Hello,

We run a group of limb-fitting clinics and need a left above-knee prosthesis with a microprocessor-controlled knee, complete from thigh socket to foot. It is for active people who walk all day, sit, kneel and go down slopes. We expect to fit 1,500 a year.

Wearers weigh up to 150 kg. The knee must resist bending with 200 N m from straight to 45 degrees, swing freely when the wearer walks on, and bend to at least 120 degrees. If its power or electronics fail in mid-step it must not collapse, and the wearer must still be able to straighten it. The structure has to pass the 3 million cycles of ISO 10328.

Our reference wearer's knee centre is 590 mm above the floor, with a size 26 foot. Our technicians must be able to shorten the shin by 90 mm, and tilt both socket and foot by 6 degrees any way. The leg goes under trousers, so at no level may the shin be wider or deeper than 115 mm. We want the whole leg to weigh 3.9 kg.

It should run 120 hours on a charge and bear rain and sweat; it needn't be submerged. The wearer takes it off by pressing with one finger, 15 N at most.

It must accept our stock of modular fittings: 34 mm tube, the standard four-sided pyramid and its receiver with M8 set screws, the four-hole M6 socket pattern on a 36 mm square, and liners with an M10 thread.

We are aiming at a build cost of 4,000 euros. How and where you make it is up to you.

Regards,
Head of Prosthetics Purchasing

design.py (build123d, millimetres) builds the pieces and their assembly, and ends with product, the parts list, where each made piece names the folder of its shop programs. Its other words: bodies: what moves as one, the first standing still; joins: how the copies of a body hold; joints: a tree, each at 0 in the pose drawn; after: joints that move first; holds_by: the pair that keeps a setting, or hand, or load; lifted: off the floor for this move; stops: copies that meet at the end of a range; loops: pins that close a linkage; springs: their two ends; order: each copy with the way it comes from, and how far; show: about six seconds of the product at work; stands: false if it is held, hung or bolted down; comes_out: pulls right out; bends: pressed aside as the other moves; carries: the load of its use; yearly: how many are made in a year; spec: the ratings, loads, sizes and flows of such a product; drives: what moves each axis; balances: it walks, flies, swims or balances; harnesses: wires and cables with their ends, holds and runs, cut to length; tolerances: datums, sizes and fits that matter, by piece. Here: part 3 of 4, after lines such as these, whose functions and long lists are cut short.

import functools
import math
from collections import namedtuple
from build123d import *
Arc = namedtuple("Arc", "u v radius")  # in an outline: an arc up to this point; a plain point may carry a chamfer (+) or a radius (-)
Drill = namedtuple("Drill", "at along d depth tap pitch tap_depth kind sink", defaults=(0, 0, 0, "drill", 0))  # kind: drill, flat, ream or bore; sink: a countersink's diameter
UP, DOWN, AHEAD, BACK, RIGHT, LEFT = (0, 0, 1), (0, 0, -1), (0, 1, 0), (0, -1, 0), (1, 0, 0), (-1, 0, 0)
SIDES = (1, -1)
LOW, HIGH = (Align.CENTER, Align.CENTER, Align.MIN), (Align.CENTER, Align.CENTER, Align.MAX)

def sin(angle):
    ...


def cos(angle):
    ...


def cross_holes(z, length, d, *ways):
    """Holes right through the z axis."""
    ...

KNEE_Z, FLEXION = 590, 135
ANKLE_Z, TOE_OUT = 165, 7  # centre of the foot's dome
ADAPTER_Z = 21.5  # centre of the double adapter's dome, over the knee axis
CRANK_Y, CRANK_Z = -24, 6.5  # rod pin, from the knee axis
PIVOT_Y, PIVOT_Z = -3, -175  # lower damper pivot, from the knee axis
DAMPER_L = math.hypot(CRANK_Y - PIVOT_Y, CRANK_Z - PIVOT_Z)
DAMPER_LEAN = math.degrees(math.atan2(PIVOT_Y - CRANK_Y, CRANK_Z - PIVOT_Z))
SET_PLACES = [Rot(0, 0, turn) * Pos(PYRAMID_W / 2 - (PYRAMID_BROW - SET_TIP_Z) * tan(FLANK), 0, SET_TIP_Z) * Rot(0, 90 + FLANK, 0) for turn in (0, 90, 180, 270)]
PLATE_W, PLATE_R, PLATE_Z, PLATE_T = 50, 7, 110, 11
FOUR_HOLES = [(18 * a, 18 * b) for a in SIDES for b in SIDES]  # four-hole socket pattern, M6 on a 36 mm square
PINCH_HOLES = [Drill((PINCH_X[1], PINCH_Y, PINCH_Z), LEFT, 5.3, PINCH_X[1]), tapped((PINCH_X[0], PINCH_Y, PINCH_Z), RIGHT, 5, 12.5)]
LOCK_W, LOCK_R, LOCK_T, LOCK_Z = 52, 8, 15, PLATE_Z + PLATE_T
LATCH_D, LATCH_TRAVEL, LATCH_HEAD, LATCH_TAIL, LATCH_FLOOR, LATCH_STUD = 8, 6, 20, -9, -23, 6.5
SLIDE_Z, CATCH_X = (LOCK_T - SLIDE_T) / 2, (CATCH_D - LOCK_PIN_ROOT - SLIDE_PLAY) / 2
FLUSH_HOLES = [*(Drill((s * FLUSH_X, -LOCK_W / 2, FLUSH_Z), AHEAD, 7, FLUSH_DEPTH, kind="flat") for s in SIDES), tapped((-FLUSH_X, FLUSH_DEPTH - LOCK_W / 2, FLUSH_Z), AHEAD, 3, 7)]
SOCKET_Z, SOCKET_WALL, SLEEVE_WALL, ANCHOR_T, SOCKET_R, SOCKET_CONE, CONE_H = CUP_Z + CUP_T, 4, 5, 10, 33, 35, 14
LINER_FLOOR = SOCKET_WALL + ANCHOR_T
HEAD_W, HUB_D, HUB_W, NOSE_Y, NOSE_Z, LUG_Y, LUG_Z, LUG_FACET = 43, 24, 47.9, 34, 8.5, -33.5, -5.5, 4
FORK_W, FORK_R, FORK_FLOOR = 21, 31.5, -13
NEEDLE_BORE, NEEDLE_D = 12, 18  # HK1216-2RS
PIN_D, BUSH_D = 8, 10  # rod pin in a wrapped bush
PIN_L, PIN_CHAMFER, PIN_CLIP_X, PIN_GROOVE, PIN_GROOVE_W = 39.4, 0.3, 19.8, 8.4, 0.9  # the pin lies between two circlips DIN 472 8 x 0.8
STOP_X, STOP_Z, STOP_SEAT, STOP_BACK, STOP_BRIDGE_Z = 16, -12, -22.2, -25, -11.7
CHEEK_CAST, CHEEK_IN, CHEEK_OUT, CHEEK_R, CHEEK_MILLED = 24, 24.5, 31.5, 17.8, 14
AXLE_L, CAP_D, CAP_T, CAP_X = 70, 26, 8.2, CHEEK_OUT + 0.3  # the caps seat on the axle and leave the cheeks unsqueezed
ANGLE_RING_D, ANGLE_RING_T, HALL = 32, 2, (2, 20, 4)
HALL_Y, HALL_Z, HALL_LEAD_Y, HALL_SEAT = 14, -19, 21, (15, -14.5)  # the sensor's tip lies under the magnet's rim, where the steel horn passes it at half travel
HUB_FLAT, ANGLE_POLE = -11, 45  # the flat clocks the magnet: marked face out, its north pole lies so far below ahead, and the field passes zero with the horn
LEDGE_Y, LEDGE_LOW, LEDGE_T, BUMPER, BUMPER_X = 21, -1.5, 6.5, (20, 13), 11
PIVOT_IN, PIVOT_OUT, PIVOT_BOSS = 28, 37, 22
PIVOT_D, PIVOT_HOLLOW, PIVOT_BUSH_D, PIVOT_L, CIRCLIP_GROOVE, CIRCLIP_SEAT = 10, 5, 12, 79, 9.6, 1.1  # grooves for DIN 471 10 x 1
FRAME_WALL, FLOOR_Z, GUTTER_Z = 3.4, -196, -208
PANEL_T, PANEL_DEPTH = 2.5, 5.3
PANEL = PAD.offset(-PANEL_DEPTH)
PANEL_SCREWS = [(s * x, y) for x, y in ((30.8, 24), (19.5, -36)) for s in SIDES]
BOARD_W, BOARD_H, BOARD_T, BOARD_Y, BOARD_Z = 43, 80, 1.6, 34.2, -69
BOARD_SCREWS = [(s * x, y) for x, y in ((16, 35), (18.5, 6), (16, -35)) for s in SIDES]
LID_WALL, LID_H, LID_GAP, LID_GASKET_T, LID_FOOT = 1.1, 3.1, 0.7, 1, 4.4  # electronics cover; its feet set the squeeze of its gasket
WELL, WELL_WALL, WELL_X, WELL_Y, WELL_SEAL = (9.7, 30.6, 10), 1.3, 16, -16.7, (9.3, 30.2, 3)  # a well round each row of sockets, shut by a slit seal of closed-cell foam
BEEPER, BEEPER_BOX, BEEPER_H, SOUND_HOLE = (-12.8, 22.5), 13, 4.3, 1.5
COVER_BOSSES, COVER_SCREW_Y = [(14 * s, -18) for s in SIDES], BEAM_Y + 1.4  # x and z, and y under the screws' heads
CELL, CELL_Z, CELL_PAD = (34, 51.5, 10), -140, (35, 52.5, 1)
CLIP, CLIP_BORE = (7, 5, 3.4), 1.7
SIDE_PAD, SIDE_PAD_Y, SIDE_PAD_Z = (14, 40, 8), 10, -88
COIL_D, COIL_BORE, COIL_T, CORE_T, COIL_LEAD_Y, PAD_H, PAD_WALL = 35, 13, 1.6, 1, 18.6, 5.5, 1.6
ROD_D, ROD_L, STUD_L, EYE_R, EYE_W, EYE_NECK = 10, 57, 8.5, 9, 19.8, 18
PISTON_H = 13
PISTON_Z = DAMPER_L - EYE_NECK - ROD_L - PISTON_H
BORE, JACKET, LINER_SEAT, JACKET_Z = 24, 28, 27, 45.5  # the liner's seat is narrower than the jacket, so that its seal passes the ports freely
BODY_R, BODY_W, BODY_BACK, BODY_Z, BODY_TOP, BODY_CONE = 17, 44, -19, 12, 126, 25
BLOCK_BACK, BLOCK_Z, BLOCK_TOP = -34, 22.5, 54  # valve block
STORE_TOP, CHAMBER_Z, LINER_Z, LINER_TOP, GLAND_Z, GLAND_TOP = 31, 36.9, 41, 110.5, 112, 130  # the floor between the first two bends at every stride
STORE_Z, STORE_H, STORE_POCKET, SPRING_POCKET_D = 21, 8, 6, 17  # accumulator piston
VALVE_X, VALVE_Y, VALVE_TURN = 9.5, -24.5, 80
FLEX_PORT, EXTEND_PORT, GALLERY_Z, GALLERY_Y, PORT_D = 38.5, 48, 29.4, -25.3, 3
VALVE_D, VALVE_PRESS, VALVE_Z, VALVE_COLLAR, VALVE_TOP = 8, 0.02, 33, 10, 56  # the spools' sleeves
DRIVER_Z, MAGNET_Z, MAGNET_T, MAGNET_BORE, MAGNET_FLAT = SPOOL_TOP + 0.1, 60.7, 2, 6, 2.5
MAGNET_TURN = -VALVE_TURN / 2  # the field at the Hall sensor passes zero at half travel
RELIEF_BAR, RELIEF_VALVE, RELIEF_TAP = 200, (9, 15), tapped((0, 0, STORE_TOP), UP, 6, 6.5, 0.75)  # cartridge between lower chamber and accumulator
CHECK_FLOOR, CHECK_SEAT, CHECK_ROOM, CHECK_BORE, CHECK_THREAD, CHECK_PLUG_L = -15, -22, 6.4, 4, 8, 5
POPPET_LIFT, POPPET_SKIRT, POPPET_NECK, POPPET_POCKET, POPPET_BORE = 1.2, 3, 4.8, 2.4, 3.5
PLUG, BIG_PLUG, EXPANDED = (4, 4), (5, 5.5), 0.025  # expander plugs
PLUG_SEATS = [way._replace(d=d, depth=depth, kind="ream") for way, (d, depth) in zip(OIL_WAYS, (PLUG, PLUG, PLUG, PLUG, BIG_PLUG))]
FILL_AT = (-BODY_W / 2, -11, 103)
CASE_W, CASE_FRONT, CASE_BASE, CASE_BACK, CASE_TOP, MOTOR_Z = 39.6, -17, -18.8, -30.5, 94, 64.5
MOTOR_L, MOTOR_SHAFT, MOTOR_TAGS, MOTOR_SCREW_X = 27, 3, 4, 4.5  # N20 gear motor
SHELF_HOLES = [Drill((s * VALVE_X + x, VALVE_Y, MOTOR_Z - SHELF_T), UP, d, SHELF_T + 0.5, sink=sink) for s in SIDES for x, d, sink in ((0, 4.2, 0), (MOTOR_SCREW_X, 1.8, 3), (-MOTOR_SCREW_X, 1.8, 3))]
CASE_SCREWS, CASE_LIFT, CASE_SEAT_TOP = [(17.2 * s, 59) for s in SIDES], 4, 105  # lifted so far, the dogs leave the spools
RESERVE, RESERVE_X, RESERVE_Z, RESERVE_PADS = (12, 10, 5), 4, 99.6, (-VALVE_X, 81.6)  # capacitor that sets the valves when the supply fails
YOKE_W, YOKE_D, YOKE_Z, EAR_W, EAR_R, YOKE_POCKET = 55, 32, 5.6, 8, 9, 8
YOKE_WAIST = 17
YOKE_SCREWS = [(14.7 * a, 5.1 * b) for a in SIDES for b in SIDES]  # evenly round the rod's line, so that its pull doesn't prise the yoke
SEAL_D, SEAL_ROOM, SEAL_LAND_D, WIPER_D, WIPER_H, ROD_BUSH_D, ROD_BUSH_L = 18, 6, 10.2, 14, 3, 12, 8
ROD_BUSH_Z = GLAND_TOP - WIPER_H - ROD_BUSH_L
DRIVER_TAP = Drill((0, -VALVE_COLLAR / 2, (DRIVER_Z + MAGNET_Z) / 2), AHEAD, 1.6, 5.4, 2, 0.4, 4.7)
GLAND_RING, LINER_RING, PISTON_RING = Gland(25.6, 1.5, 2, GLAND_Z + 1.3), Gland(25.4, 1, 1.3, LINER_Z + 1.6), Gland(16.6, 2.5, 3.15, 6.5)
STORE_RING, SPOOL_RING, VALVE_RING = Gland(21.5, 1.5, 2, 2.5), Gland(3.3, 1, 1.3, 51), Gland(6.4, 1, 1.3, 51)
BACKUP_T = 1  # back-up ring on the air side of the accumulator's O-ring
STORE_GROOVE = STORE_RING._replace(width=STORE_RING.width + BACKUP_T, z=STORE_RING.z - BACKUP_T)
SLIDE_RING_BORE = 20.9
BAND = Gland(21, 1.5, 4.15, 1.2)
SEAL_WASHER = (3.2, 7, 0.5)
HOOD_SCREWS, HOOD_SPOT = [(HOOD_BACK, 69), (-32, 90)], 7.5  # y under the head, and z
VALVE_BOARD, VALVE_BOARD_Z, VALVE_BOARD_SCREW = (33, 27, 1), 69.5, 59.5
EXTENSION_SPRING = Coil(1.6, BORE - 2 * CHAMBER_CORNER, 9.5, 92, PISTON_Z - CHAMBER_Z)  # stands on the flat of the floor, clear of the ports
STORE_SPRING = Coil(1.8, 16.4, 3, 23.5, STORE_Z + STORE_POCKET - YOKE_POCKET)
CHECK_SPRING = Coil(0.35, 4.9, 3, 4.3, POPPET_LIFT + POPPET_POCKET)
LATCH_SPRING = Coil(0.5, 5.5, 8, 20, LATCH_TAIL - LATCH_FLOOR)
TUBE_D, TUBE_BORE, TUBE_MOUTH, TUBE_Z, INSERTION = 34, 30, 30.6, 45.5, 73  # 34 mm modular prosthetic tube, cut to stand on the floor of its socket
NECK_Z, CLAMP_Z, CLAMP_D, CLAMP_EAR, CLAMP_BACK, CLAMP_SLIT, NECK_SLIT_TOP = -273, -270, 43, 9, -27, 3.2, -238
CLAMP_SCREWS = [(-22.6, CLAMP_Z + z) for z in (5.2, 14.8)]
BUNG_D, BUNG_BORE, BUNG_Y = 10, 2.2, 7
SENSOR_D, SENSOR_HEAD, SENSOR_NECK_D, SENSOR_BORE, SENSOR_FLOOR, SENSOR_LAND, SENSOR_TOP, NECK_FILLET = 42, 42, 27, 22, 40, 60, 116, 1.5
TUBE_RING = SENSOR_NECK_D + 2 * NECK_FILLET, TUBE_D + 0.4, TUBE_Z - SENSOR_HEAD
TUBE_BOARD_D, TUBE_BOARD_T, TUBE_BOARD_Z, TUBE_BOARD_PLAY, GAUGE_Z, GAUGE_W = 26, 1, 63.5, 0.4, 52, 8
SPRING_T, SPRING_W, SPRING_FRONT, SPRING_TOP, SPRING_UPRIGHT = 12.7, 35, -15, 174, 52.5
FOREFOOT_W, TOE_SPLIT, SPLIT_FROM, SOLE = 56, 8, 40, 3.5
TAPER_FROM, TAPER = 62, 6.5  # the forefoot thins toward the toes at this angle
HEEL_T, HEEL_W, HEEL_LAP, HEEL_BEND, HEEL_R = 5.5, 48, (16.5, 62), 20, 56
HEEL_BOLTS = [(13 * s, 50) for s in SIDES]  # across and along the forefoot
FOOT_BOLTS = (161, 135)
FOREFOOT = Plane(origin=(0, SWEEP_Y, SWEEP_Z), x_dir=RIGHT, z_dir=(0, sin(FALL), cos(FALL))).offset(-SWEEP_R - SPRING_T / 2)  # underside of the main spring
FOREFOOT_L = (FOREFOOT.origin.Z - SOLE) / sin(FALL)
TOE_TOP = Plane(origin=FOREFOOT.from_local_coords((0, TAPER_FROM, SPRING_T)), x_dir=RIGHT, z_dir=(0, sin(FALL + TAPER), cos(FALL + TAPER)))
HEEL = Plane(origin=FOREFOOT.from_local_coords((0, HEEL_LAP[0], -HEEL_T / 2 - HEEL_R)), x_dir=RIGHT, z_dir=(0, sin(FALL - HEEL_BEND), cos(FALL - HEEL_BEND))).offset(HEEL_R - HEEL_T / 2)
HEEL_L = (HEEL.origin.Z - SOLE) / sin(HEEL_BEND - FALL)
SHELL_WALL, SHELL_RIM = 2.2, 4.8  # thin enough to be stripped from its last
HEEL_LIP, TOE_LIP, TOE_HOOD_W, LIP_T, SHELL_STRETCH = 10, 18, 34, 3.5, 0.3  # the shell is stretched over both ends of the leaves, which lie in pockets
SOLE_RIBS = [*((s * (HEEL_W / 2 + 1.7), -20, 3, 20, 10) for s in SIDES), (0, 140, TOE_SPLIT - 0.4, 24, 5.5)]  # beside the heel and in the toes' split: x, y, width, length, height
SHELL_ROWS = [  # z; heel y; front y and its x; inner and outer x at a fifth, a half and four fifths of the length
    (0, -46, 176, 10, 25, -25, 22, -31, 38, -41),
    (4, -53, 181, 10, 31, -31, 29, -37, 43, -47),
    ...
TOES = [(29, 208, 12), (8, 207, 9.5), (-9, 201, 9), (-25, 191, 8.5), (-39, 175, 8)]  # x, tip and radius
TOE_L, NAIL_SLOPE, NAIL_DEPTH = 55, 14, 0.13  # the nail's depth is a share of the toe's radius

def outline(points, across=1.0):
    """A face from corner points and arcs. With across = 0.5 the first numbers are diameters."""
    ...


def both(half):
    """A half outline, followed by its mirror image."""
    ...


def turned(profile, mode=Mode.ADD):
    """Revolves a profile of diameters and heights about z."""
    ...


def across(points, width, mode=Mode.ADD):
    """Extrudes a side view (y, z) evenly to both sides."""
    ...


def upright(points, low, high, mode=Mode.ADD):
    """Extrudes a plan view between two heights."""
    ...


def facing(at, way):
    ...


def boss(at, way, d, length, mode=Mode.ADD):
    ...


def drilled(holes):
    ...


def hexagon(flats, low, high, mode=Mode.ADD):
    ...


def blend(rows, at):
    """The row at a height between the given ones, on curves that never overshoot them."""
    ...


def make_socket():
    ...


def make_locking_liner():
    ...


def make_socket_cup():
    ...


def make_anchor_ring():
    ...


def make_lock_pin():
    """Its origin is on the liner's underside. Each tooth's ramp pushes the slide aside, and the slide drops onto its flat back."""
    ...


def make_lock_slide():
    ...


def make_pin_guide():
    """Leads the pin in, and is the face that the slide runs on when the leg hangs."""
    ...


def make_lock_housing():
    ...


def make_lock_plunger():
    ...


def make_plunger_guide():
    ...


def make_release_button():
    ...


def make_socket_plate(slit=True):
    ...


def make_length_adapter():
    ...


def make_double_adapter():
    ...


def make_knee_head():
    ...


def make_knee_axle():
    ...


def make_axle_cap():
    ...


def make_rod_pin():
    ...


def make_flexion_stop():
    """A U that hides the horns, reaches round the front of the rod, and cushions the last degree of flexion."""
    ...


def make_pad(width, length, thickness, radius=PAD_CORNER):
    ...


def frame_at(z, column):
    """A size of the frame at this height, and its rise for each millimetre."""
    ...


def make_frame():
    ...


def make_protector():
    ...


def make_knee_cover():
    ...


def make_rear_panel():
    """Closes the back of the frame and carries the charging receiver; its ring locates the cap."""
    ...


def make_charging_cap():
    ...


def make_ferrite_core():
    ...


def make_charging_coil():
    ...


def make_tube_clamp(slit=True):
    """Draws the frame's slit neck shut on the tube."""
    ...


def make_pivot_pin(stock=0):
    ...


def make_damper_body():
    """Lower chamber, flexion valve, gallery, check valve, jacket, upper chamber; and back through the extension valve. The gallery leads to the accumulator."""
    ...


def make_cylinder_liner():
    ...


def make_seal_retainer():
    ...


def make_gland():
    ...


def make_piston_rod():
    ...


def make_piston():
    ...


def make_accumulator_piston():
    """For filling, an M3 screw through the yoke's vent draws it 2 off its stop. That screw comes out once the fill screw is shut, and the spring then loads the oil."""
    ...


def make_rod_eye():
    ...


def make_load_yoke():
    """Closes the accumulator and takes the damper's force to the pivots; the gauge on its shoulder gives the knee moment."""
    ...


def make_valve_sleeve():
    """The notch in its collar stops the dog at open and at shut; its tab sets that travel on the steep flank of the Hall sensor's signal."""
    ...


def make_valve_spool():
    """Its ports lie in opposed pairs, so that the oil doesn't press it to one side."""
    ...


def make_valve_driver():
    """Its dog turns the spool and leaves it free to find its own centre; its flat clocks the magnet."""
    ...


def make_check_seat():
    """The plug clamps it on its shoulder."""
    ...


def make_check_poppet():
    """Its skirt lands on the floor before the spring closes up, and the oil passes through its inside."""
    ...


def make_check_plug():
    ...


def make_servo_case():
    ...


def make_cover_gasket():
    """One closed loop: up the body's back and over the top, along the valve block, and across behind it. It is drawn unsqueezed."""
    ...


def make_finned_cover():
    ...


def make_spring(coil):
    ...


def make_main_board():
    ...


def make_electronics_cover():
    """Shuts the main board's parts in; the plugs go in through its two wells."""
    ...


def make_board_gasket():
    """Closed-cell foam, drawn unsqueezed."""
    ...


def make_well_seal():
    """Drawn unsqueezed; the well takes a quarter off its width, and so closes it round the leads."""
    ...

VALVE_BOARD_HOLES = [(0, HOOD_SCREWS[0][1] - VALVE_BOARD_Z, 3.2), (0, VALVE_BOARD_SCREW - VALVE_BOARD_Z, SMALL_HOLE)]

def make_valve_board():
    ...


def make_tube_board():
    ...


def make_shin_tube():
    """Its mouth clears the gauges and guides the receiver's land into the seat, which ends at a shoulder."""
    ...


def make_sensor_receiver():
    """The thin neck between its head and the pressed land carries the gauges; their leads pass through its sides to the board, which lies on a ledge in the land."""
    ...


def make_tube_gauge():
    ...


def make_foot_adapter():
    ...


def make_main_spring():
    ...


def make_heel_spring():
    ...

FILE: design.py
def shell_form(levels):
    """The foot through sections at these heights, each so far inside the skin."""
    wires, top = [], SHELL_ROWS[-1][0]
    for z, wall in levels:
        _, heel, front, tip, *sides = blend(SHELL_ROWS, z)
        front = min(blend(SHELL_ROWS, min(z + wall * sin(a), top))[2] - wall * cos(a) for a in range(0, 91, 5))
        heel += wall
        along = [heel + (front - heel) * share for share in (0.2, 0.5, 0.8)]
        inner, outer = [(x - wall, y) for x, y in zip(sides[0::2], along)], [(x + wall, y) for x, y in zip(sides[1::2], along)]
        near, far = heel + 0.27 * inner[0][0], front - 0.055 * (front - heel)
        points = [(0, heel), (0.62 * inner[0][0], near), *inner, (tip + 0.6 * (inner[2][0] - tip), far), (tip, front), (tip + 0.6 * (outer[2][0] - tip), far), *reversed(outer), (0.62 * outer[0][0], near)]
        wires.append(Wire([Edge.make_spline([Vector(x, y, z) for x, y in points], periodic=True, parameters=[0, 1, 2.2, 3.9, 5.6, 6.9, 7.9, 8.9, 10.2, 11.9, 13.6, 14.8, 15.8])]))
    return Solid.make_loft(wires)


def toe(x, tip, radius):
    with BuildPart() as part:
        side = [(0, 0), Arc(0.97 * radius, -radius, radius), (radius, -TOE_L), Arc(0, -TOE_L - radius, radius)]
        revolve(Plane((x, tip, radius + 2), x_dir=DOWN, z_dir=RIGHT) * outline(side), Axis((x, 0, radius + 2), AHEAD))
        split(bisect_by=Plane((x, tip - radius, radius + 2), z_dir=(0, sin(NAIL_SLOPE), cos(NAIL_SLOPE))).offset((1 - NAIL_DEPTH) * radius), keep=Keep.BOTTOM)
    return part.part


def shell_outside():
    with BuildPart() as outside:
        add(shell_form([(z, 0) for z in (0, 1.5, 4, 8, 13, 18, 23, 28, 34, 41, 49, 58, 68, 78, 87, SHELL_ROWS[-1][0])]))
        fillet(outside.edges().group_by(Axis.Z)[-1], 2)
        for row in TOES:
            add(toe(*row))
    return outside.part


def shell_room():
    top, toes, tip = SHELL_ROWS[-1][0], FOREFOOT_L - TAPER_FROM, FOREFOOT.from_local_coords((0, FOREFOOT_L))
    with BuildPart() as room:
        add(shell_form([(z, SHELL_WALL) for z in (SOLE, 8, 13, 18, 23, 28, 34, 41, 49, 58, 68, 76, 84, top - 4)]))
        add(shell_form([(z, SHELL_RIM) for z in (top - 6, top + 1)]))
        extrude(HEEL.offset(HEEL_T) * outline(both([(HEEL_W, -HEEL_L - 20), (HEEL_W, HEEL_LIP - HEEL_L)])), LIP_T, mode=Mode.SUBTRACT)
        extrude(HEEL.offset(HEEL_T) * outline(both([(HEEL_W, -HEEL_L - 20), (HEEL_W, SHELL_STRETCH - HEEL_L)])), -2 * HEEL_T, mode=Mode.SUBTRACT)
        extrude(TOE_TOP * outline(both([(TOE_HOOD_W / 2, toes - TOE_LIP), (TOE_HOOD_W / 2, toes + LIP_T)])), LIP_T, mode=Mode.SUBTRACT)
        across([(tip.Y, 0), (tip.Y, SOLE + 2 * LIP_T), (tip.Y + TOE_LIP, 0)], TOE_HOOD_W, Mode.SUBTRACT)
        for x, y, *size in SOLE_RIBS:
            add(Pos(x, y, SOLE) * make_pad(*size, radius=1), mode=Mode.SUBTRACT)
    return room.part


def make_foot_shell():
    with BuildPart() as shell:
        add(shell_outside())
        add(shell_room(), mode=Mode.SUBTRACT)
    return shell.part


# Bought parts
HEADS = {  # head diameter, head height and key, by thread
    "ISO4762": {2: (3.8, 2, 1.5), 2.5: (4.5, 2.5, 2), 3: (5.5, 3, 2.5), 4: (7, 4, 3), 5: (8.5, 5, 4), 6: (10, 6, 5)},
    "ISO7380": {2.5: (4.7, 1.4, 1.5), 3: (5.7, 1.65, 2), 4: (7.6, 2.2, 2.5), 6: (10.5, 3.3, 4)},
    "ISO10642": {4: (8.96, 2.48, 2.5), 6: (13.44, 3.72, 4)},
    "ISO7046": {1.6: (3, 0.7, 0.9)},
    "ISO4026": {2: (0, 0, 0.9), 4: (0, 0, 2), 8: (0, 0, 4)},
    "ISO4017": {10: (18.5, 6.4, 16)},
    "TAPPING": {2.9: (5.5, 2.4, 2)},
}


@functools.cache
def make_screw(standard, d, length):
    wide, high, key = HEADS[standard][d]
    shank = [(0, -length), (d, -length, min(0.12 * d, 0.6))]
    with BuildPart() as screw:
        if standard == "ISO4017":
            turned([*shank, (d, 0), (wide, 0, 1), (wide, high, 1.2), (0, high)])
            hexagon(key, -length, high, Mode.INTERSECT)
        elif standard in ("ISO4026", "ISO10642", "ISO7046"):
            turned([*shank, *([(d, -high), (wide, 0)] if wide else [(d, 0)]), (0, 0)])
            hexagon(key, -0.45 * d, 0, Mode.SUBTRACT)
        else:
            crown = [(wide, 0.15 * high), Arc(1.25 * key, high, -0.55 * wide)] if standard == "ISO7380" else [(wide, high, 0.1 * d)]
            turned([*shank, (d, 0), (wide, 0), *crown, (0, high)])
            hexagon(key, 0.4 * high, high, Mode.SUBTRACT)
    return screw.part


def make_cable_clip():
    with BuildPart() as clip:
        add(make_pad(*CLIP, 0.8))
        boss((0, -CLIP[1] / 2, CLIP[2] / 2), AHEAD, CLIP_BORE, CLIP[1], Mode.SUBTRACT)
        upright(both([(0.3, -CLIP[1]), (0.3, CLIP[1])]), CLIP[2] / 2, CLIP[2], Mode.SUBTRACT)
    return clip.part


def make_lock_nut():
    with BuildPart() as nut:
        hexagon(10, 0, 5.2)
        Cylinder(4.7, 7, align=LOW)
        Cylinder(3, 7, align=LOW, mode=Mode.SUBTRACT)
    return nut.part


@functools.cache
def make_ring(bore, d, length):
    with BuildPart() as ring:
        turned([(bore, 0), (d, 0), (d, length), (bore, length)])
    return ring.part


def ring_bore(ring):
    step = 0.5 if ring.root > 5 else 0.2
    return round(step * math.floor(ring.root / step), 1)


@functools.cache
def make_o_ring(ring):
    with BuildPart() as seal:
        Torus((ring_bore(ring) + ring.cord) / 2, ring.cord / 2)
    return seal.part


def make_magnet(bore, flat, d, length):
    with BuildPart() as magnet:
        with BuildSketch():
            Circle(d / 2)
            with BuildSketch(mode=Mode.SUBTRACT):
                Circle(bore / 2)
                split(bisect_by=Plane.XZ.offset(-flat))
        extrude(amount=length)
    return magnet.part


def make_relief_valve():
    (d, length), nose = RELIEF_VALVE, STORE_TOP - CHAMBER_Z
    with BuildPart() as valve:
        turned([(0, nose), (RELIEF_TAP.tap, nose, 0.4), (RELIEF_TAP.tap, 0), (d, 0), (d, length, 0.5), (0, length)])
        hexagon(4, length - 3, length, Mode.SUBTRACT)
        drilled([Drill((0, 0, nose), UP, PORT_D, 5), *cross_holes(4, d, 2, LEFT)])
    return valve.part


def make_cable_bung():
    floor = FLOOR_Z - NECK_Z - INSERTION
    with BuildPart() as bung:
        turned([(BUNG_BORE, -floor - 2), (BUNG_D - 1, -floor - 2), (BUNG_D + 2, -floor), (BUNG_D + 1.1, -floor), (BUNG_D + 1.1, 0), (BUNG_D + 4, 0), (BUNG_D + 4, 1.5, -0.7), (BUNG_BORE, 1.5)])
    return bung.part


def make_circlip():
    inner, band, lug, gap = CIRCLIP_GROOVE / 2, 1.8, 3, 2.4
    with BuildPart() as ring:
        with BuildSketch():
            with Locations((0, 0.2 * band)):
                Circle(inner + 0.8 * band)
            with Locations(*((s * (gap + lug) / 2, -6) for s in SIDES)):
                Rectangle(lug, 2 * lug)
                Circle(0.75, mode=Mode.SUBTRACT)  # for the pliers
            Circle(inner + 3.3, mode=Mode.INTERSECT)
            Circle(inner, mode=Mode.SUBTRACT)
            Rectangle(gap, CIRCLIP_GROOVE, align=(Align.CENTER, Align.MAX), mode=Mode.SUBTRACT)
        extrude(amount=1)
    return ring.part

def make_bore_circlip():
    outer, band, gap, lug = PIN_GROOVE / 2, 1.1, 2.4, 2
    with BuildPart() as ring:
        with BuildSketch():
            Circle(outer)
            with Locations((0, -0.2 * band)):
                Circle(outer - 0.8 * band, mode=Mode.SUBTRACT)
            with Locations(*((s * (gap + lug) / 2, -2) for s in SIDES)):
                Circle(lug / 2 + 0.1)
                Circle(0.5, mode=Mode.SUBTRACT)  # for the pliers
            Rectangle(gap, PIN_GROOVE, align=(Align.CENTER, Align.MAX), mode=Mode.SUBTRACT)
        extrude(amount=0.8)
    return ring.part


ROD_SEAL_ID = 10  # rod diameter
ROD_SEAL_OD = 18  # groove diameter
ROD_SEAL_H = 5  # height of the seal


def make_rod_seal_seal():
    r, w = ROD_SEAL_ID / 2, (ROD_SEAL_OD - ROD_SEAL_ID) / 2
    m = r + w / 2
    with BuildPart() as seal:
        with BuildSketch(Plane.XZ):
            with BuildLine():  # heel, outer lip, the open U, inner lip; the flanks stand back behind the lips
                Polyline((m, 0.55 * ROD_SEAL_H), (m - 0.2 * w, ROD_SEAL_H), (r + 0.12 * w, ROD_SEAL_H), (r, 0.82 * ROD_SEAL_H), (r + 0.05 * w, 0.4 * ROD_SEAL_H), (r + 0.02 * w, 0.06 * ROD_SEAL_H), (r + 0.07 * w, 0),
                         (r + 0.93 * w, 0), (r + 0.98 * w, 0.06 * ROD_SEAL_H), (r + 0.95 * w, 0.4 * ROD_SEAL_H), (r + w, 0.82 * ROD_SEAL_H), (r + 0.88 * w, ROD_SEAL_H), (m + 0.2 * w, ROD_SEAL_H), (m, 0.55 * ROD_SEAL_H))
            make_face()
            fillet(vertices().sort_by(lambda v: abs(v.X - m) + abs(v.Z - 0.55 * ROD_SEAL_H))[0], 0.1 * w)
        revolve(axis=Axis.Z)
    return seal.part


NEEDLE_BEARING_BORE = 12  # shaft diameter, inside the needles
NEEDLE_BEARING_OD = 18  # outside diameter, once pressed in
NEEDLE_BEARING_L = 16  # width, with both seals
NEEDLE_BEARING_NEEDLE = 2  # needle diameter
NEEDLE_BEARING_N = 17  # needles
NEEDLE_BEARING_WALL = 1.0  # cup wall


def make_needle_bearing_cup():
    with BuildPart() as cup:
        Cylinder(NEEDLE_BEARING_OD / 2, NEEDLE_BEARING_L)
        fillet(cup.edges().filter_by(GeomType.CIRCLE), 0.8 * NEEDLE_BEARING_WALL)  # drawn and rolled over
        Cylinder(NEEDLE_BEARING_OD / 2 - NEEDLE_BEARING_WALL, NEEDLE_BEARING_L - 2 * NEEDLE_BEARING_WALL, mode=Mode.SUBTRACT)
        Cylinder(NEEDLE_BEARING_BORE / 2 + 0.2 * NEEDLE_BEARING_NEEDLE, NEEDLE_BEARING_L, mode=Mode.SUBTRACT)  # the lips keep the cage in
    return Pos(0, 0, NEEDLE_BEARING_L / 2) * cup.part


def make_needle_bearing_needles():
    middle, room = (NEEDLE_BEARING_BORE + NEEDLE_BEARING_NEEDLE) / 2, NEEDLE_BEARING_L - 2 * NEEDLE_BEARING_WALL
    with BuildPart() as needles:
        Cylinder(middle + 0.25 * NEEDLE_BEARING_NEEDLE, room - 0.2)  # the cage
        Cylinder(middle - 0.2 * NEEDLE_BEARING_NEEDLE, room, mode=Mode.SUBTRACT)
        with PolarLocations(middle, NEEDLE_BEARING_N):
            Cylinder(NEEDLE_BEARING_NEEDLE / 2 - 0.01, room - 0.4 * NEEDLE_BEARING_NEEDLE - 0.6)
    return Pos(0, 0, NEEDLE_BEARING_L / 2) * needles.part


GEAR_MOTOR_MICRO_W = 12  # width
GEAR_MOTOR_MICRO_H = 10  # thickness over the flats
GEAR_MOTOR_MICRO_GEARS = 9  # gearbox length
GEAR_MOTOR_MICRO_CAN = 15  # motor length behind the gearbox
GEAR_MOTOR_MICRO_BACK = 27  # length behind the front, terminals or encoder included
GEAR_MOTOR_MICRO_SHAFT = 3  # shaft diameter
GEAR_MOTOR_MICRO_FLAT = 2.5  # shaft over its flat
GEAR_MOTOR_MICRO_SHAFT_L = 10  # shaft length from the front
GEAR_MOTOR_MICRO_BOSS = 4  # boss round the shaft, diameter
GEAR_MOTOR_MICRO_BOSS_H = 0.8  # boss height
GEAR_MOTOR_MICRO_APART = 9  # the two M1.6 threads, centre to centre
GEAR_MOTOR_MICRO_ENCODER = 0  # width of the encoder's board, 0 without


def make_gear_motor_micro_motor():
    end = -GEAR_MOTOR_MICRO_GEARS - GEAR_MOTOR_MICRO_CAN
    top = Align.CENTER, Align.CENTER, Align.MAX
    with BuildPart() as motor:
        Box(GEAR_MOTOR_MICRO_W, GEAR_MOTOR_MICRO_H, 1.5, align=top)  # front plate
        with Locations((0, 0, -GEAR_MOTOR_MICRO_GEARS + 1)):
            Box(GEAR_MOTOR_MICRO_W, GEAR_MOTOR_MICRO_H, 1, align=top)
        with Locations((GEAR_MOTOR_MICRO_W / 2 - 1.1, 1.1 - GEAR_MOTOR_MICRO_H / 2, -0.5), (1.1 - GEAR_MOTOR_MICRO_W / 2, GEAR_MOTOR_MICRO_H / 2 - 1.1, -0.5)):
            Cylinder(1, GEAR_MOTOR_MICRO_GEARS - 1, align=top)  # posts between the plates
        with Locations((-1.8, -1.8, 0.8 - GEAR_MOTOR_MICRO_GEARS)):
            Cylinder(2.9, 3.2, align=(Align.CENTER, Align.CENTER, Align.MIN))  # a middle gear
        Cylinder(GEAR_MOTOR_MICRO_BOSS / 2, GEAR_MOTOR_MICRO_BOSS_H, align=(Align.CENTER, Align.CENTER, Align.MIN))
        Cylinder(GEAR_MOTOR_MICRO_SHAFT / 2 + 0.03, 4, mode=Mode.SUBTRACT)
        with Locations((-GEAR_MOTOR_MICRO_APART / 2, 0, 0), (GEAR_MOTOR_MICRO_APART / 2, 0, 0)):
            Cylinder(0.8, 4, mode=Mode.SUBTRACT)
        with BuildSketch(Plane.XY.offset(-GEAR_MOTOR_MICRO_GEARS)):
            Circle(GEAR_MOTOR_MICRO_W / 2)
            Rectangle(GEAR_MOTOR_MICRO_W + 1, GEAR_MOTOR_MICRO_H, mode=Mode.INTERSECT)
        extrude(amount=-GEAR_MOTOR_MICRO_CAN)
        with Locations((0, 0, end)):
            Cylinder(2.5, 1, align=top)  # rear bearing
        with Locations((-4, 0, end), (4, 0, end)):
            Box(0.4, 1.8, 3, align=top)  # terminals
        if GEAR_MOTOR_MICRO_ENCODER:
            with Locations((0, 0, end - 2)):
                Box(GEAR_MOTOR_MICRO_ENCODER, GEAR_MOTOR_MICRO_H, 1, align=top)
                Cylinder(0.5, 4, align=top)
            with Locations((0, 0, -GEAR_MOTOR_MICRO_BACK)):
                Cylinder(3.8, 3, align=(Align.CENTER, Align.CENTER, Align.MIN))  # magnet on the motor's rear shaft
    return motor.part


def make_gear_motor_micro_shaft():
    with BuildPart() as shaft:
        with Locations((0, 0, -4.5)):
            Cylinder(GEAR_MOTOR_MICRO_SHAFT / 2, GEAR_MOTOR_MICRO_SHAFT_L + 4.5, align=(Align.CENTER, Align.CENTER, Align.MIN))
        with Locations((0, GEAR_MOTOR_MICRO_FLAT - GEAR_MOTOR_MICRO_SHAFT / 2, GEAR_MOTOR_MICRO_BOSS_H + 0.2)):
            Box(GEAR_MOTOR_MICRO_SHAFT, GEAR_MOTOR_MICRO_SHAFT, GEAR_MOTOR_MICRO_SHAFT_L, align=(Align.CENTER, Align.MIN, Align.MIN), mode=Mode.SUBTRACT)
        with BuildSketch(Plane.XY.offset(-4.5)):
            Circle(3.3)
            with PolarLocations(3.5, 22):
                Rectangle(0.9, 0.5)  # teeth of the last gear
        extrude(amount=2.8)
    return shaft.part


# Places
KNEE = Pos(0, 0, KNEE_Z)
UPPER = KNEE * Pos(0, 0, ADAPTER_Z)
PLATE = KNEE * Pos(0, 0, PLATE_Z)
SOCKET = KNEE * Pos(0, 0, SOCKET_Z)
LOCK = KNEE * Pos(0, 0, LOCK_Z)
LATCH = KNEE * facing((0, 0, LOCK_Z + LOCK_T / 2), RIGHT)
DAMPER = KNEE * Pos(0, PIVOT_Y, PIVOT_Z) * Rot(DAMPER_LEAN, 0, 0)
PISTON = DAMPER * Pos(0, 0, PISTON_Z)
VALVES = [DAMPER * Pos(s * VALVE_X, VALVE_Y, 0) for s in SIDES]
MOTORS = [valve * Pos(0, 0, MOTOR_Z) * Rot(180, 0, 0) for valve in VALVES]
CHECKS = [DAMPER * Plane((0, 0, z), x_dir=UP, z_dir=BACK).location for z in (FLEX_PORT, EXTEND_PORT)]
SHOULDER = Vector(YOKE_W / 2 - YOKE_WAIST, YOKE_D / 2 - EAR_R)
MOMENT_GAUGE = DAMPER * Plane((YOKE_W / 2, -EAR_R, (YOKE_Z + BODY_Z) / 2), x_dir=SHOULDER, z_dir=(SHOULDER.Y, -SHOULDER.X, 0)).location * Pos(-5.5, 0, 0)
REAR = Plane.XZ.location
MAIN_BOARD = KNEE * Pos(0, BOARD_Y, BOARD_Z) * REAR
LID = MAIN_BOARD * Pos(0, 0, BOARD_T + LID_GAP)
SERVO_BOARD = DAMPER * Pos(0, CASE_BACK, VALVE_BOARD_Z) * REAR
RESERVE_PLACE = DAMPER * Pos(RESERVE_X, CASE_FRONT, RESERVE_Z) * REAR
RECEIVER = KNEE * PANEL.location
FOOT = Rot(0, 0, TOE_OUT)
ANKLE = FOOT * Pos(0, 0, ANKLE_Z)
TOE_PLATE = FOOT * FOREFOOT.location


def on_side(side, y, z, outside=False):
    """A place on the frame's side wall, inside or outside."""
    x, rise = frame_at(z, 1 if outside else 2)
    way = 1 if outside else -1
    return KNEE * Plane((side * x, y, z), x_dir=(0, side * way, 0), z_dir=(side * way, 0, -rise * way)).location


def in_groove(ring):
    return Pos(0, 0, ring.z + ring.width / 2)


BATTERY = KNEE * Plane((0, frame_at(CELL_Z, 5)[0] - FRAME_WALL, CELL_Z), x_dir=RIGHT, z_dir=(0, -1, frame_at(CELL_Z, 5)[1])).location
ANGLE_SENSOR, VIBRATOR = on_side(-1, HALL_Y, HALL_Z), on_side(1, 15, -62)
CLIPS = [DAMPER * Plane((-BODY_W / 2, -18, 36), x_dir=UP, z_dir=LEFT).location, on_side(-1, 14, -104)]

if __name__ == "__main__":
    cap, circlip, bore_circlip, seat, plug, poppet = make_axle_cap(), make_circlip(), make_bore_circlip(), make_check_seat(), make_check_plug(), make_check_poppet()
    sleeve, spool, driver, magnet = make_valve_sleeve(), make_valve_spool(), make_valve_driver(), make_magnet(MAGNET_BORE, MAGNET_FLAT, VALVE_COLLAR, MAGNET_T)
    cup, cage, motor, shaft = make_needle_bearing_cup(), make_needle_bearing_needles(), make_gear_motor_micro_motor(), make_gear_motor_micro_shaft()
    bumper, side_pad, nut, gauge, clip, well_seal = make_pad(*BUMPER, NOSE_Z - LEDGE_T), make_pad(*SIDE_PAD), make_lock_nut(), make_tube_gauge(), make_cable_clip(), make_well_seal()
    assembly = Compound(children=[
        SOCKET * make_socket(),  # Socket-1
        SOCKET * make_locking_liner(),  # Locking liner-1
        SOCKET * Pos(0, 0, SOCKET_WALL) * make_anchor_ring(),  # Anchor ring-1
        SOCKET * Pos(0, 0, LINER_FLOOR) * make_lock_pin(),  # Lock pin-1
        SOCKET * make_socket_cup(),  # Socket cup-1
        LOCK * make_lock_housing(),  # Lock housing-1
        LOCK * facing(FLUSH_HOLES[-1].at, BACK) * make_screw("ISO7380", 3, 5),  # Housing screw-1
        LOCK * Pos(0, 0, SLIDE_Z) * make_lock_slide(),  # Lock slide-1
        LOCK * make_pin_guide(),  # Pin guide-1
        LATCH * make_lock_plunger(),  # Lock plunger-1
        LATCH * make_plunger_guide(),  # Plunger guide-1
        LATCH * make_release_button(),  # Release button-1
        LATCH * Pos(0, 0, LATCH_FLOOR) * make_spring(LATCH_SPRING),  # Lock spring-1
        PLATE * make_socket_plate(),  # Socket plate-1
        *[PLATE * facing((x, y, 0), DOWN) * make_screw("ISO4762", 6, 45) for x, y in FOUR_HOLES],  # Socket screw
        PLATE * facing(PINCH_HOLES[0].at, RIGHT) * make_screw("ISO4762", 5, 20),  # Pinch screw-1
        UPPER * make_length_adapter(),  # Length adapter-1
        KNEE * make_double_adapter(),  # Double adapter-1
        UPPER * SET_PLACES[0] * Pos(0, 0, 20) * make_screw("ISO4026", 8, 20),  # Long set screw-1
        *[place * Pos(0, 0, 14) * make_screw("ISO4026", 8, 14) for place in [*(UPPER * p for p in SET_PLACES[1:]), *(KNEE * p for p in SET_PLACES)]],  # Set screw
        KNEE * make_knee_head(),  # Knee head-1
        *[KNEE * facing((s * (HUB_W / 2 - 0.3), 0, 0), (-s, 0, 0)) * cup for s in SIDES],  # Needle bearing cup
        *[KNEE * facing((s * (HUB_W / 2 - 0.3), 0, 0), (-s, 0, 0)) * cage for s in SIDES],  # Needle bearing cage
        *[KNEE * facing((s * CHEEK_IN, 0, 0), (-s, 0, 0)) * make_ring(NEEDLE_BORE + 0.2, HUB_D, 0.5) for s in SIDES],  # Thrust washer
        KNEE * Plane((-HEAD_W / 2, 0, 0), x_dir=DOWN, z_dir=LEFT).location * make_magnet(HUB_D + 0.1, 0.05 - HUB_FLAT, ANGLE_RING_D, ANGLE_RING_T),  # Angle magnet-1
        KNEE * facing((0, 0, 0), RIGHT) * make_knee_axle(),  # Knee axle-1
        *[KNEE * facing((s * CAP_X, 0, 0), (s, 0, 0)) * cap for s in SIDES],  # Axle cap
        *[KNEE * facing((s * (CAP_X + CAP_T), 0, 0), (s, 0, 0)) * make_screw("ISO10642", 6, 16) for s in SIDES],  # Axle screw
        KNEE * facing((0, CRANK_Y, CRANK_Z), RIGHT) * make_rod_pin(),  # Rod pin-1
        *[KNEE * facing((s * FORK_W / 2, CRANK_Y, CRANK_Z), (-s, 0, 0)) * make_ring(PIN_D + 0.1, 14, 0.5) for s in SIDES],  # Eye washer
        *[KNEE * facing((s * (PIN_CLIP_X + 0.05), CRANK_Y, CRANK_Z), (s, 0, 0)) * bore_circlip for s in SIDES],  # Pin circlip
        KNEE * make_flexion_stop(),  # Flexion stop-1
        *[KNEE * facing((s * STOP_X, STOP_SEAT, STOP_Z), BACK) * make_screw("ISO7380", 3, 6) for s in SIDES],  # Stop screw
        KNEE * make_frame(),  # Frame-1
        *[KNEE * Pos(s * BUMPER_X, LEDGE_Y + BUMPER[1] / 2, LEDGE_T) * bumper for s in SIDES],  # Extension bumper
        *[on_side(s, SIDE_PAD_Y, SIDE_PAD_Z, outside=True) * side_pad for s in SIDES],  # Side pad
        KNEE * make_protector(),  # Protector-1
        KNEE * make_knee_cover(),  # Knee cover-1
        *[KNEE * facing((x, COVER_SCREW_Y, z), BACK) * make_screw("TAPPING", 2.9, 13) for x, z in COVER_BOSSES],  # Knee cover screw
        RECEIVER * make_rear_panel(),  # Rear panel-1
        *[RECEIVER * Pos(x, y, PANEL_T) * make_screw("ISO7380", 2.5, 8) for x, y in PANEL_SCREWS],  # Panel screw
        RECEIVER * Pos(0, 0, PANEL_T) * make_ferrite_core(),  # Ferrite core-1
        RECEIVER * Pos(0, 0, PANEL_T + CORE_T) * make_charging_coil(),  # Charging coil-1
        RECEIVER * Pos(0, 0, PANEL_T) * make_charging_cap(),  # Charging cap-1
        MAIN_BOARD * make_main_board(),  # Main board-1
        MAIN_BOARD * Pos(0, 0, BOARD_T) * make_board_gasket(),  # Board gasket-1
        LID * make_electronics_cover(),  # Electronics cover-1
        LID * Pos(*BEEPER, BEEPER_H) * make_ring(0, 6, 0.3),  # Vent membrane-1
        *[LID * Pos(s * WELL_X, WELL_Y, WELL[2] - WELL_SEAL[2] * (s > 0)) * Rot(0, 90 - 90 * s, 0) * well_seal for s in SIDES],  # Well seal
        *[LID * Pos(x, y, LID_WALL) * make_screw("ISO7380", 2.5, 8) for x, y in BOARD_SCREWS],  # Board screw
        BATTERY * make_pad(*CELL_PAD),  # Battery pad-1
        BATTERY * Pos(0, 0, CELL_PAD[2]) * make_pad(*CELL),  # Battery-1
        ANGLE_SENSOR * make_pad(HALL[1], HALL[2], HALL[0], 0.5),  # Angle sensor-1
        VIBRATOR * make_ring(0, 10, 3),  # Vibrator-1
        *[place * clip for place in CLIPS],  # Cable clip
        KNEE * make_tube_clamp(),  # Tube clamp-1
        *[KNEE * facing((CLAMP_EAR, y, z), RIGHT) * make_screw("ISO4762", 5, 16) for y, z in CLAMP_SCREWS],  # Clamp screw
        KNEE * facing((0, PIVOT_Y, PIVOT_Z), RIGHT) * make_pivot_pin(),  # Pivot pin-1
        *[KNEE * facing((s * (PIVOT_OUT + 0.05), PIVOT_Y, PIVOT_Z), (s, 0, 0)) * circlip for s in SIDES],  # Pivot circlip
        KNEE * Pos(0, BUNG_Y, FLOOR_Z) * make_cable_bung(),  # Cable bung-1
        DAMPER * make_damper_body(),  # Damper body-1
        DAMPER * make_cylinder_liner(),  # Cylinder liner-1
        DAMPER * in_groove(LINER_RING) * make_o_ring(LINER_RING),  # Liner seal-1
        DAMPER * Pos(0, 0, LINER_TOP) * make_seal_retainer(),  # Seal retainer-1
        DAMPER * make_gland(),  # Gland-1
        DAMPER * in_groove(GLAND_RING) * make_o_ring(GLAND_RING),  # Gland seal-1
        DAMPER * facing((0, 0, GLAND_Z + SEAL_ROOM), DOWN) * make_rod_seal_seal(),  # Rod seal-1
        DAMPER * Pos(0, 0, ROD_BUSH_Z) * make_ring(ROD_D, ROD_BUSH_D, ROD_BUSH_L),  # Rod bush-1
        DAMPER * Pos(0, 0, GLAND_TOP - WIPER_H) * make_ring(ROD_D - 0.4, WIPER_D, WIPER_H),  # Wiper-1
        PISTON * make_piston(),  # Piston-1
        PISTON * in_groove(PISTON_RING) * make_o_ring(PISTON_RING),  # Piston seal-1
        PISTON * Pos(0, 0, PISTON_RING.z + 0.05) * make_ring(SLIDE_RING_BORE, BORE, 3),  # Slide ring-1
        PISTON * Pos(0, 0, BAND.z + 0.05) * make_ring(BAND.root, BORE - 0.04, 4),  # Guide band-1
        PISTON * Pos(0, 0, PISTON_H) * make_piston_rod(),  # Piston rod-1
        DAMPER * Pos(0, 0, DAMPER_L) * make_rod_eye(),  # Rod eye-1
        DAMPER * facing((-6, 0, DAMPER_L), RIGHT) * make_ring(PIN_D, BUSH_D, 12),  # Eye bush-1
        DAMPER * Pos(0, 0, CHAMBER_Z) * make_spring(EXTENSION_SPRING),  # Extension spring-1
        DAMPER * Pos(0, 0, CHAMBER_Z) * make_relief_valve(),  # Relief valve-1
        DAMPER * Pos(0, 0, STORE_Z) * make_accumulator_piston(),  # Accumulator piston-1
        DAMPER * Pos(0, 0, STORE_Z) * in_groove(STORE_RING) * make_o_ring(STORE_RING),  # Accumulator seal-1
        DAMPER * Pos(0, 0, STORE_Z + STORE_GROOVE.z) * make_ring(STORE_GROOVE.root, BORE, BACKUP_T),  # Backup ring-1
        DAMPER * Pos(0, 0, YOKE_POCKET) * make_spring(STORE_SPRING),  # Accumulator spring-1
        DAMPER * make_load_yoke(),  # Load yoke-1
        *[DAMPER * facing((x, y, YOKE_Z), DOWN) * make_screw("ISO10642", 4, 16) for x, y in YOKE_SCREWS],  # Yoke screw
        *[DAMPER * facing((s * YOKE_W / 2, 0, 0), (-s, 0, 0)) * make_ring(PIVOT_D, PIVOT_BUSH_D, EAR_W) for s in SIDES],  # Pivot bush
        MOMENT_GAUGE * make_pad(9, 5, 1, 0.5),  # Moment gauge-1
        *[DAMPER * facing(hole.at, hole.along) * make_ring(0, PLUG[0] + EXPANDED, PLUG[1]) for hole in PLUG_SEATS[:-1]],  # Gallery plug
        DAMPER * Pos(PLUG_SEATS[-1].at) * make_ring(0, BIG_PLUG[0] + EXPANDED, BIG_PLUG[1]),  # Riser plug-1
        *[place * Pos(0, 0, -BLOCK_BACK - CHECK_PLUG_L) * plug for place in CHECKS],  # Check plug
        *[place * Pos(0, 0, -CHECK_SEAT) * seat for place in CHECKS],  # Check seat
        *[place * Pos(0, 0, POPPET_LIFT - CHECK_FLOOR) * poppet for place in CHECKS],  # Check poppet
        *[place * Pos(0, 0, -CHECK_FLOOR) * make_spring(CHECK_SPRING) for place in CHECKS],  # Check spring
        DAMPER * facing(FILL_AT, LEFT) * make_ring(4.1, 7.2, 1),  # Fill seal-1
        DAMPER * facing(FILL_AT, LEFT) * Pos(0, 0, 1) * make_screw("ISO7380", 4, 8),  # Fill screw-1
        *[place * sleeve for place in VALVES],  # Valve sleeve
        *[place * in_groove(VALVE_RING) * make_o_ring(VALVE_RING) for place in VALVES],  # Sleeve seal
        *[place * spool for place in VALVES],  # Valve spool
        *[place * in_groove(SPOOL_RING) * make_o_ring(SPOOL_RING) for place in VALVES],  # Spool seal
        *[place * driver for place in VALVES],  # Valve driver
        *[place * Pos(0, 0, MAGNET_Z) * Rot(0, 0, MAGNET_TURN) * magnet for place in VALVES],  # Valve magnet
        *[place * facing(DRIVER_TAP.at, BACK) * make_screw("ISO4026", 2, 4) for place in VALVES],  # Spool set screw
        *[place * motor for place in MOTORS],  # Valve motor
        *[place * shaft for place in MOTORS],  # Valve motor shaft
        *[DAMPER * facing(hole.at, DOWN) * make_screw("ISO7046", 1.6, 3) for hole in SHELF_HOLES if hole.sink],  # Motor screw
        DAMPER * make_servo_case(),  # Servo case-1
        *[DAMPER * facing((x, CASE_BASE, z), BACK) * make_screw("ISO4762", 2.5, 6) for x, z in CASE_SCREWS],  # Case screw
        SERVO_BOARD * make_valve_board(),  # Valve board-1
        RESERVE_PLACE * make_pad(*RESERVE),  # Reserve capacitor-1
        SERVO_BOARD * Pos(*VALVE_BOARD_HOLES[1][:2], VALVE_BOARD[2]) * make_screw("ISO4762", 2, 5),  # Small screw-1
        DAMPER * make_cover_gasket(),  # Cover gasket-1
        DAMPER * make_finned_cover(),  # Finned cover-1
        *[DAMPER * facing((0, y, z), BACK) * make_ring(*SEAL_WASHER) for y, z in HOOD_SCREWS],  # Sealing washer
        DAMPER * facing((0, *HOOD_SCREWS[0]), BACK) * Pos(0, 0, SEAL_WASHER[2]) * make_screw("ISO7380", 3, 14),  # Lower cover screw-1
        DAMPER * facing((0, *HOOD_SCREWS[1]), BACK) * Pos(0, 0, SEAL_WASHER[2]) * make_screw("ISO4762", 3, 8),  # Upper cover screw-1
        ANKLE * Pos(0, 0, TUBE_Z) * make_shin_tube(),  # Shin tube-1
        ANKLE * make_sensor_receiver(),  # Sensor receiver-1

        ANKLE * Pos(0, 0, SENSOR_HEAD) * make_ring(*TUBE_RING),  # Tube ring-1
        *[ANKLE * Rot(0, 0, turn) * Pos(0, 0, GAUGE_Z) * gauge for turn in (0, 180)],  # Tube gauge
        ANKLE * Pos(0, 0, TUBE_BOARD_Z) * make_tube_board(),  # Tube board-1
        *[ANKLE * place * Pos(0, 0, 16) * make_screw("ISO4026", 8, 16) for place in SET_PLACES],  # Foot set screw
        ANKLE * make_foot_adapter(),  # Foot adapter-1
        FOOT * make_main_spring(),  # Main spring-1
        *[FOOT * facing((0, SPRING_FRONT - SPRING_T, z), BACK) * make_ring(10.5, 20, 2) for z in FOOT_BOLTS],  # Foot washer
        *[FOOT * facing((0, SPRING_FRONT - SPRING_T - 2, z), BACK) * Rot(0, 0, 20) * make_screw("ISO4017", 10, 30) for z in FOOT_BOLTS],  # Foot bolt
        FOOT * make_heel_spring(),  # Heel spring-1
        *[TOE_PLATE * facing((x, y, -HEEL_T), DOWN) * make_screw("ISO7380", 6, 30) for x, y in HEEL_BOLTS],  # Heel bolt
        *[TOE_PLATE * Pos(x, y, SPRING_T) * make_ring(6.4, 12, 1.6) for x, y in HEEL_BOLTS],  # Heel washer
        *[TOE_PLATE * Pos(x, y, SPRING_T + 1.6) * nut for x, y in HEEL_BOLTS],  # Heel nut
        FOOT * make_foot_shell(),  # Foot shell-1
    ])


def point(place, *xyz):
    return [round(v, 3) for v in (place * Pos(*xyz)).position]


def way(place, xyz):
    return [round(v, 6) for v in (place * Pos(*xyz)).position - place.position]


def copies(*names):
    """"Screw 4" stands for Screw-1 to Screw-4, "Frame" for Frame-1."""
    found = []
    for name in names:
        piece, _, count = name.rpartition(" ")
        found += [f"{piece}-{k + 1}" for k in range(int(count))] if count.isdigit() else [name if "-" in name else f"{name}-1"]
    return found


def put(names, side=None, travel=0, place=Location()):
    step = {"put": [names] if names.startswith("@") else copies(*names.split(", "))}
    return step | {"from": way(place, side), "travel": travel} if side else step


def group(name, *steps):
    return {"group": name, "steps": list(steps)}


def opened(name):  # stretched or sprung over its seat
    return put(name) | {"in_place": "opened"}


def unit(name, material, finish, grams, **more):
    return {"bought": name, "material": material, "finish": finish, "grams": grams, **more}


ALLOY, STRONG, STAINLESS, HARDENED = "aluminium 6061-T6", "aluminium 7075-T6", "stainless steel 303", "stainless steel 420"
URETHANE = "rubber"  # polyurethane: 95 Shore A in the stops and bumpers, soft in the foot shell
BLACK = "#19191b anodised aluminium"
MADE = {
    "Socket": ("PP", "#151517 plastic"),
    "Socket cup": (ALLOY, BLACK), "Lock slide": (HARDENED, "stainless steel"), "Pin guide": ("acetal (POM)", "black plastic"),
    "Anchor ring": (ALLOY, "aluminium"), "Lock pin": (HARDENED, "stainless steel"), "Lock housing": (ALLOY, BLACK),
    "Lock plunger": (STAINLESS, "stainless steel"), "Plunger guide": (ALLOY, "#1c2f7c anodised aluminium"), "Release button": (ALLOY, BLACK),
    "Lock spring": ("stainless steel 304", "stainless steel"), "Socket plate": (STRONG, "aluminium"), "Length adapter": (STRONG, "aluminium"),
    "Double adapter": (HARDENED, "#666875 steel"), "Sensor receiver": (HARDENED, "polished stainless steel"),
    "Knee head": (HARDENED, "polished stainless steel"), "Knee axle": ("case-hardening steel 16MnCr5", "steel"),
    "Axle cap": (ALLOY, "#8d8782 anodised aluminium"), "Rod pin": (HARDENED, "stainless steel"), "Flexion stop": (URETHANE, "#303034 rubber"),
    "Frame": ("aluminium A356", "#33322f paint"),  # the foundry heat-treats it to T6
    "Extension bumper": (URETHANE, "black rubber"), "Side pad": ("foam", "black foam"), "Battery pad": ("foam", "black foam"),
    "Protector": ("TPU", "#4a4540 plastic"), "Knee cover": ("PA6", "#3c3936 plastic"), "Rear panel": ("PC-ABS", "black plastic"), "Charging cap": ("PC-ABS", "#131217 plastic"),
    "Main board": ("FR4", "black"), "Valve board": ("FR4", "black"), "Tube board": ("FR4", "black"), "Electronics cover": ("PC-ABS", "black plastic"),
    "Tube clamp": (STRONG, BLACK), "Pivot pin": (HARDENED, "stainless steel"),
    "Damper body": (ALLOY, "#b9b49c anodised aluminium"), "Cylinder liner": ("structural steel S355", "steel"), "Seal retainer": (ALLOY, "aluminium"),
    "Gland": (STRONG, "#85838a anodised aluminium"), "Piston": ("alloy steel 42CrMo4", "steel"), "Piston rod": ("alloy steel 42CrMo4", "chrome"), "Rod eye": ("alloy steel 42CrMo4", "zinc steel"),  # all three quenched and tempered
    "Extension spring": ("spring steel", "steel"), "Accumulator piston": (ALLOY, "aluminium"), "Accumulator spring": ("spring steel", "steel"),
    "Load yoke": (STRONG, "aluminium"), "Check seat": ("alloy steel 42CrMo4", "steel"), "Check plug": (STAINLESS, "stainless steel"), "Check spring": ("stainless steel 304", "stainless steel"),
    "Check poppet": (STAINLESS, "stainless steel"), "Valve sleeve": ("phosphor bronze", "bronze"), "Valve driver": (STAINLESS, "stainless steel"),
    "Valve spool": (HARDENED, "stainless steel"), "Servo case": (ALLOY, "aluminium"), "Finned cover": (ALLOY, "#3b3b42 anodised aluminium"),
    "Shin tube": (STRONG, "#9a9784 anodised aluminium"), "Tube ring": ("rubber EPDM", "black rubber"),
    "Foot adapter": (HARDENED, "#19191b blackened steel"), "Foot shell": (URETHANE, "#b87c50 rubber"),
    "Cover gasket": ("rubber NBR", "black rubber"), "Board gasket": ("foam", "black foam"), "Well seal": ("foam", "black foam"),
}
STANDARD = {
    "Socket screw": "ISO4762 M6x45", "Housing screw": "ISO7380 M3x5", "Pinch screw": "ISO4762 M5x20", "Long set screw": "ISO4026 M8x20", "Set screw": "ISO4026 M8x14", "Foot set screw": "ISO4026 M8x16",
    "Axle screw": "ISO10642 M6x16", "Stop screw": "ISO7380 M3x6", "Knee cover screw": "TAPPING 2.9x13", "Panel screw": "ISO7380 M2.5x8",
    "Board screw": "ISO7380 M2.5x8", "Case screw": "ISO4762 M2.5x6", "Clamp screw": "ISO4762 M5x16", "Yoke screw": "ISO10642 M4x16", "Fill screw": "ISO7380 M4x8",
    "Spool set screw": "ISO4026 M2x4", "Small screw": "ISO4762 M2x5", "Lower cover screw": "ISO7380 M3x14", "Upper cover screw": "ISO4762 M3x8",
    "Foot washer": "ISO7089 M10", "Foot bolt": "ISO4017 M10x30", "Heel bolt": "ISO7380 M6x30", "Heel washer": "ISO7089 M6", "Heel nut": "ISO7040 M6",
}
HARD_SCREWS = {  # the alignment screws are tightened to 15 N m and the clamp screws to 7; all others are stainless
    **dict.fromkeys(("Long set screw", "Set screw", "Foot set screw"), "alloy steel, class 45H, zinc flake"), "Clamp screw": "alloy steel, class 10.9, zinc flake",
}
O_RINGS = {"Liner seal": LINER_RING, "Gland seal": GLAND_RING, "Piston seal": PISTON_RING, "Accumulator seal": STORE_RING, "Spool seal": SPOOL_RING, "Sleeve seal": VALVE_RING}
BEARING, GEAR_MOTOR = "drawn cup needle bearing HK1216-2RS, 12 x 18 x 16, sealed and greased", "micro metal gear motor N20, 75:1, 3 V, 200 rpm"
BUSH, LEAVES = "mild steel strip with sintered bronze and PTFE lining", "carbon leaf set for a prosthetic foot, size 26, for 150 kg"
UNITS = {
    "Locking liner": unit("transfemoral locking liner, 5 mm, with M10 umbrella", "silicone", "grey silicone", 380,
                          threads=[{"male": False, "d": 10, "pitch": 1.5, "from": [0, 0, LINER_FLOOR], "to": [0, 0, LINER_FLOOR + 12]}]),
    "Needle bearing cup": unit(BEARING, "case-hardened sheet steel", "bright steel", 7.5),
    "Needle bearing cage": unit(BEARING, "bearing steel 100Cr6 needles in a steel cage", "bright steel", 5),
    "Thrust washer": unit("ptfe thrust washer 12.2 x 24 x 0.5", "PTFE", "dark grey plastic", 0.4),
    "Eye washer": unit("ptfe thrust washer 8.1 x 14 x 0.5", "PTFE", "dark grey plastic", 0.1),
    "Angle magnet": unit(f"ring magnet 32 x 24 x 2 with a flat in its bore, magnetised across at {ANGLE_POLE} degrees to the flat, one face marked, neodymium N35", "neodymium", "nickel", 5.2),
    "Valve magnet": unit("ring magnet 10 x 6 x 2 with a flat in its bore, magnetised across, parallel to the flat, neodymium N35", "neodymium", "nickel", 0.8),
    "Angle sensor": unit("linear Hall sensor 3.3 V, 88 mT each way, potted probe that senses across its width 2 mm from its tip, three leads", "epoxy", "black plastic", 0.5),
    "Vibrator": unit("coin vibration motor 10 x 3, 3 V 0.2 W, two leads", "steel", "nickel", 1.2),
    "Cable clip": unit("self-adhesive cable clip for 1.7 mm", "PA6", "white plastic", 0.2),
    "Vent membrane": unit("self-adhesive acoustic vent 6 mm, membrane on a polyester ring, IP67", "PET", "black plastic", 0.02),
    "Cable bung": unit("split cable sealing grommet for a 10 mm hole and 2.2 mm cable", "rubber EPDM", "black rubber", 0.8),
    "Battery": unit("lithium-ion battery pack 103450 in a sealed hard case, 3.7 V, 1800 mAh, with protection board and thermistor", "prismatic lithium-ion cell in a welded case", "black plastic", 42),
    "Reserve capacitor": unit("supercapacitor 0.22 F, 5.5 V, 1 ohm, potted, two leads", "epoxy", "black plastic", 1.2),
    "Relief valve": unit(f"screw-in pressure relief cartridge M6 x 0.75, set to {RELIEF_BAR} bar", "stainless steel", "stainless steel", 6,
                         threads=[{"male": True, "d": RELIEF_TAP.tap, "pitch": RELIEF_TAP.pitch, "from": [0, 0, 0], "to": [0, 0, STORE_TOP - CHAMBER_Z]}]),
    "Main spring": unit(LEAVES, "carbon fibre laminate", "#262223 plastic", 207),
    "Heel spring": unit(LEAVES, "carbon fibre laminate", "#262223 plastic", 53),
    "Pivot circlip": unit("shaft circlip DIN 471 10 x 1, groove 9.6 x 1.1", "stainless spring steel", "stainless steel", 0.35, flexible=True),
    "Pin circlip": unit("bore circlip DIN 472 8 x 0.8, groove 8.4 x 0.9", "stainless spring steel", "stainless steel", 0.14, flexible=True),
    "Ferrite core": unit("ferrite core 35 x 3 with centre post", "ferrite", "dark grey", 5.8),
    "Charging coil": unit("wireless power receiver coil 37 mm, 12 uH, two leads", "copper", "copper", 8),
    "Moment gauge": unit("strain gauge full bridge 5000 ohm, sealed, four leads", "polyimide", "amber plastic", 0.2),
    "Tube gauge": unit("strain gauge full bridge 5000 ohm for shafts, sealed, four leads", "polyimide", "amber plastic", 0.1),
    "Valve motor": unit(GEAR_MOTOR, "steel", "zinc steel", 8.5,
                        threads=[{"male": False, "d": 1.6, "pitch": 0.35, "from": [s * MOTOR_SCREW_X, 0, 0], "to": [s * MOTOR_SCREW_X, 0, -1.5]} for s in SIDES]),
    "Motor screw": unit("countersunk screw ISO 7046 M1.6 x 3", "stainless steel A4", "stainless steel", 0.06, threads=[{"male": True, "d": 1.6, "pitch": 0.35, "from": [0, 0, -0.7], "to": [0, 0, -3]}]),
    "Valve motor shaft": unit(GEAR_MOTOR, "steel", "steel", 1.5),
    "Rod seal": unit("hydraulic rod seal 10 x 18 x 5, polyurethane u-cup, 400 bar", "polyurethane 93 shore a", "blue", 0.84),
    "Wiper": unit("rod wiper 10 x 14 x 3, press-in", "rubber NBR", "black rubber", 0.4),
    "Slide ring": unit("piston slide ring 24 x 20.9 x 3, bronze-filled PTFE, 400 bar", "PTFE", "brown plastic", 1, flexible=True),
    "Backup ring": unit("back-up ring 21.5 x 24 x 1, scarf-cut PTFE", "PTFE", "white plastic", 0.2, flexible=True),
    "Guide band": unit("piston guide band 24 x 21 x 4, split", "PTFE", "brown plastic", 1.2, flexible=True),
    "Rod bush": unit("wrapped composite bush 10 x 12 x 8", BUSH, "tin-plated steel", 2.1),
    "Eye bush": unit("wrapped composite bush 8 x 10 x 12", BUSH, "tin-plated steel", 2.54),
    "Pivot bush": unit("wrapped composite bush 10 x 12 x 8", BUSH, "tin-plated steel", 2.1),
    "Gallery plug": unit("expander sealing plug 4 x 4, 350 bar", "stainless steel", "stainless steel", 0.3),
    "Riser plug": unit("expander sealing plug 5 x 5.5, 350 bar", "stainless steel", "stainless steel", 0.7),
    "Fill seal": unit("flat sealing ring DIN 7603 4 x 7 x 1, copper, for M4", "copper", "copper", 0.2),
}
LOCKED = {
    "Frame": ["Pivot pin", "Knee axle"], "Knee axle": ["Axle screw 2"], "Knee head": ["Rod pin", "Stop screw 2"], "Piston rod": ["Piston", "Rod eye"],
    "Damper body": ["Check plug 2", "Yoke screw 4", "Case screw 2", "Gland", "Relief valve"], "Foot adapter": ["Foot bolt 2"], "Anchor ring": ["Socket screw 4"],
    "Lock housing": ["Plunger guide"], "Lock plunger": ["Release button", "Lock slide"], "Locking liner": ["Lock pin"],
}
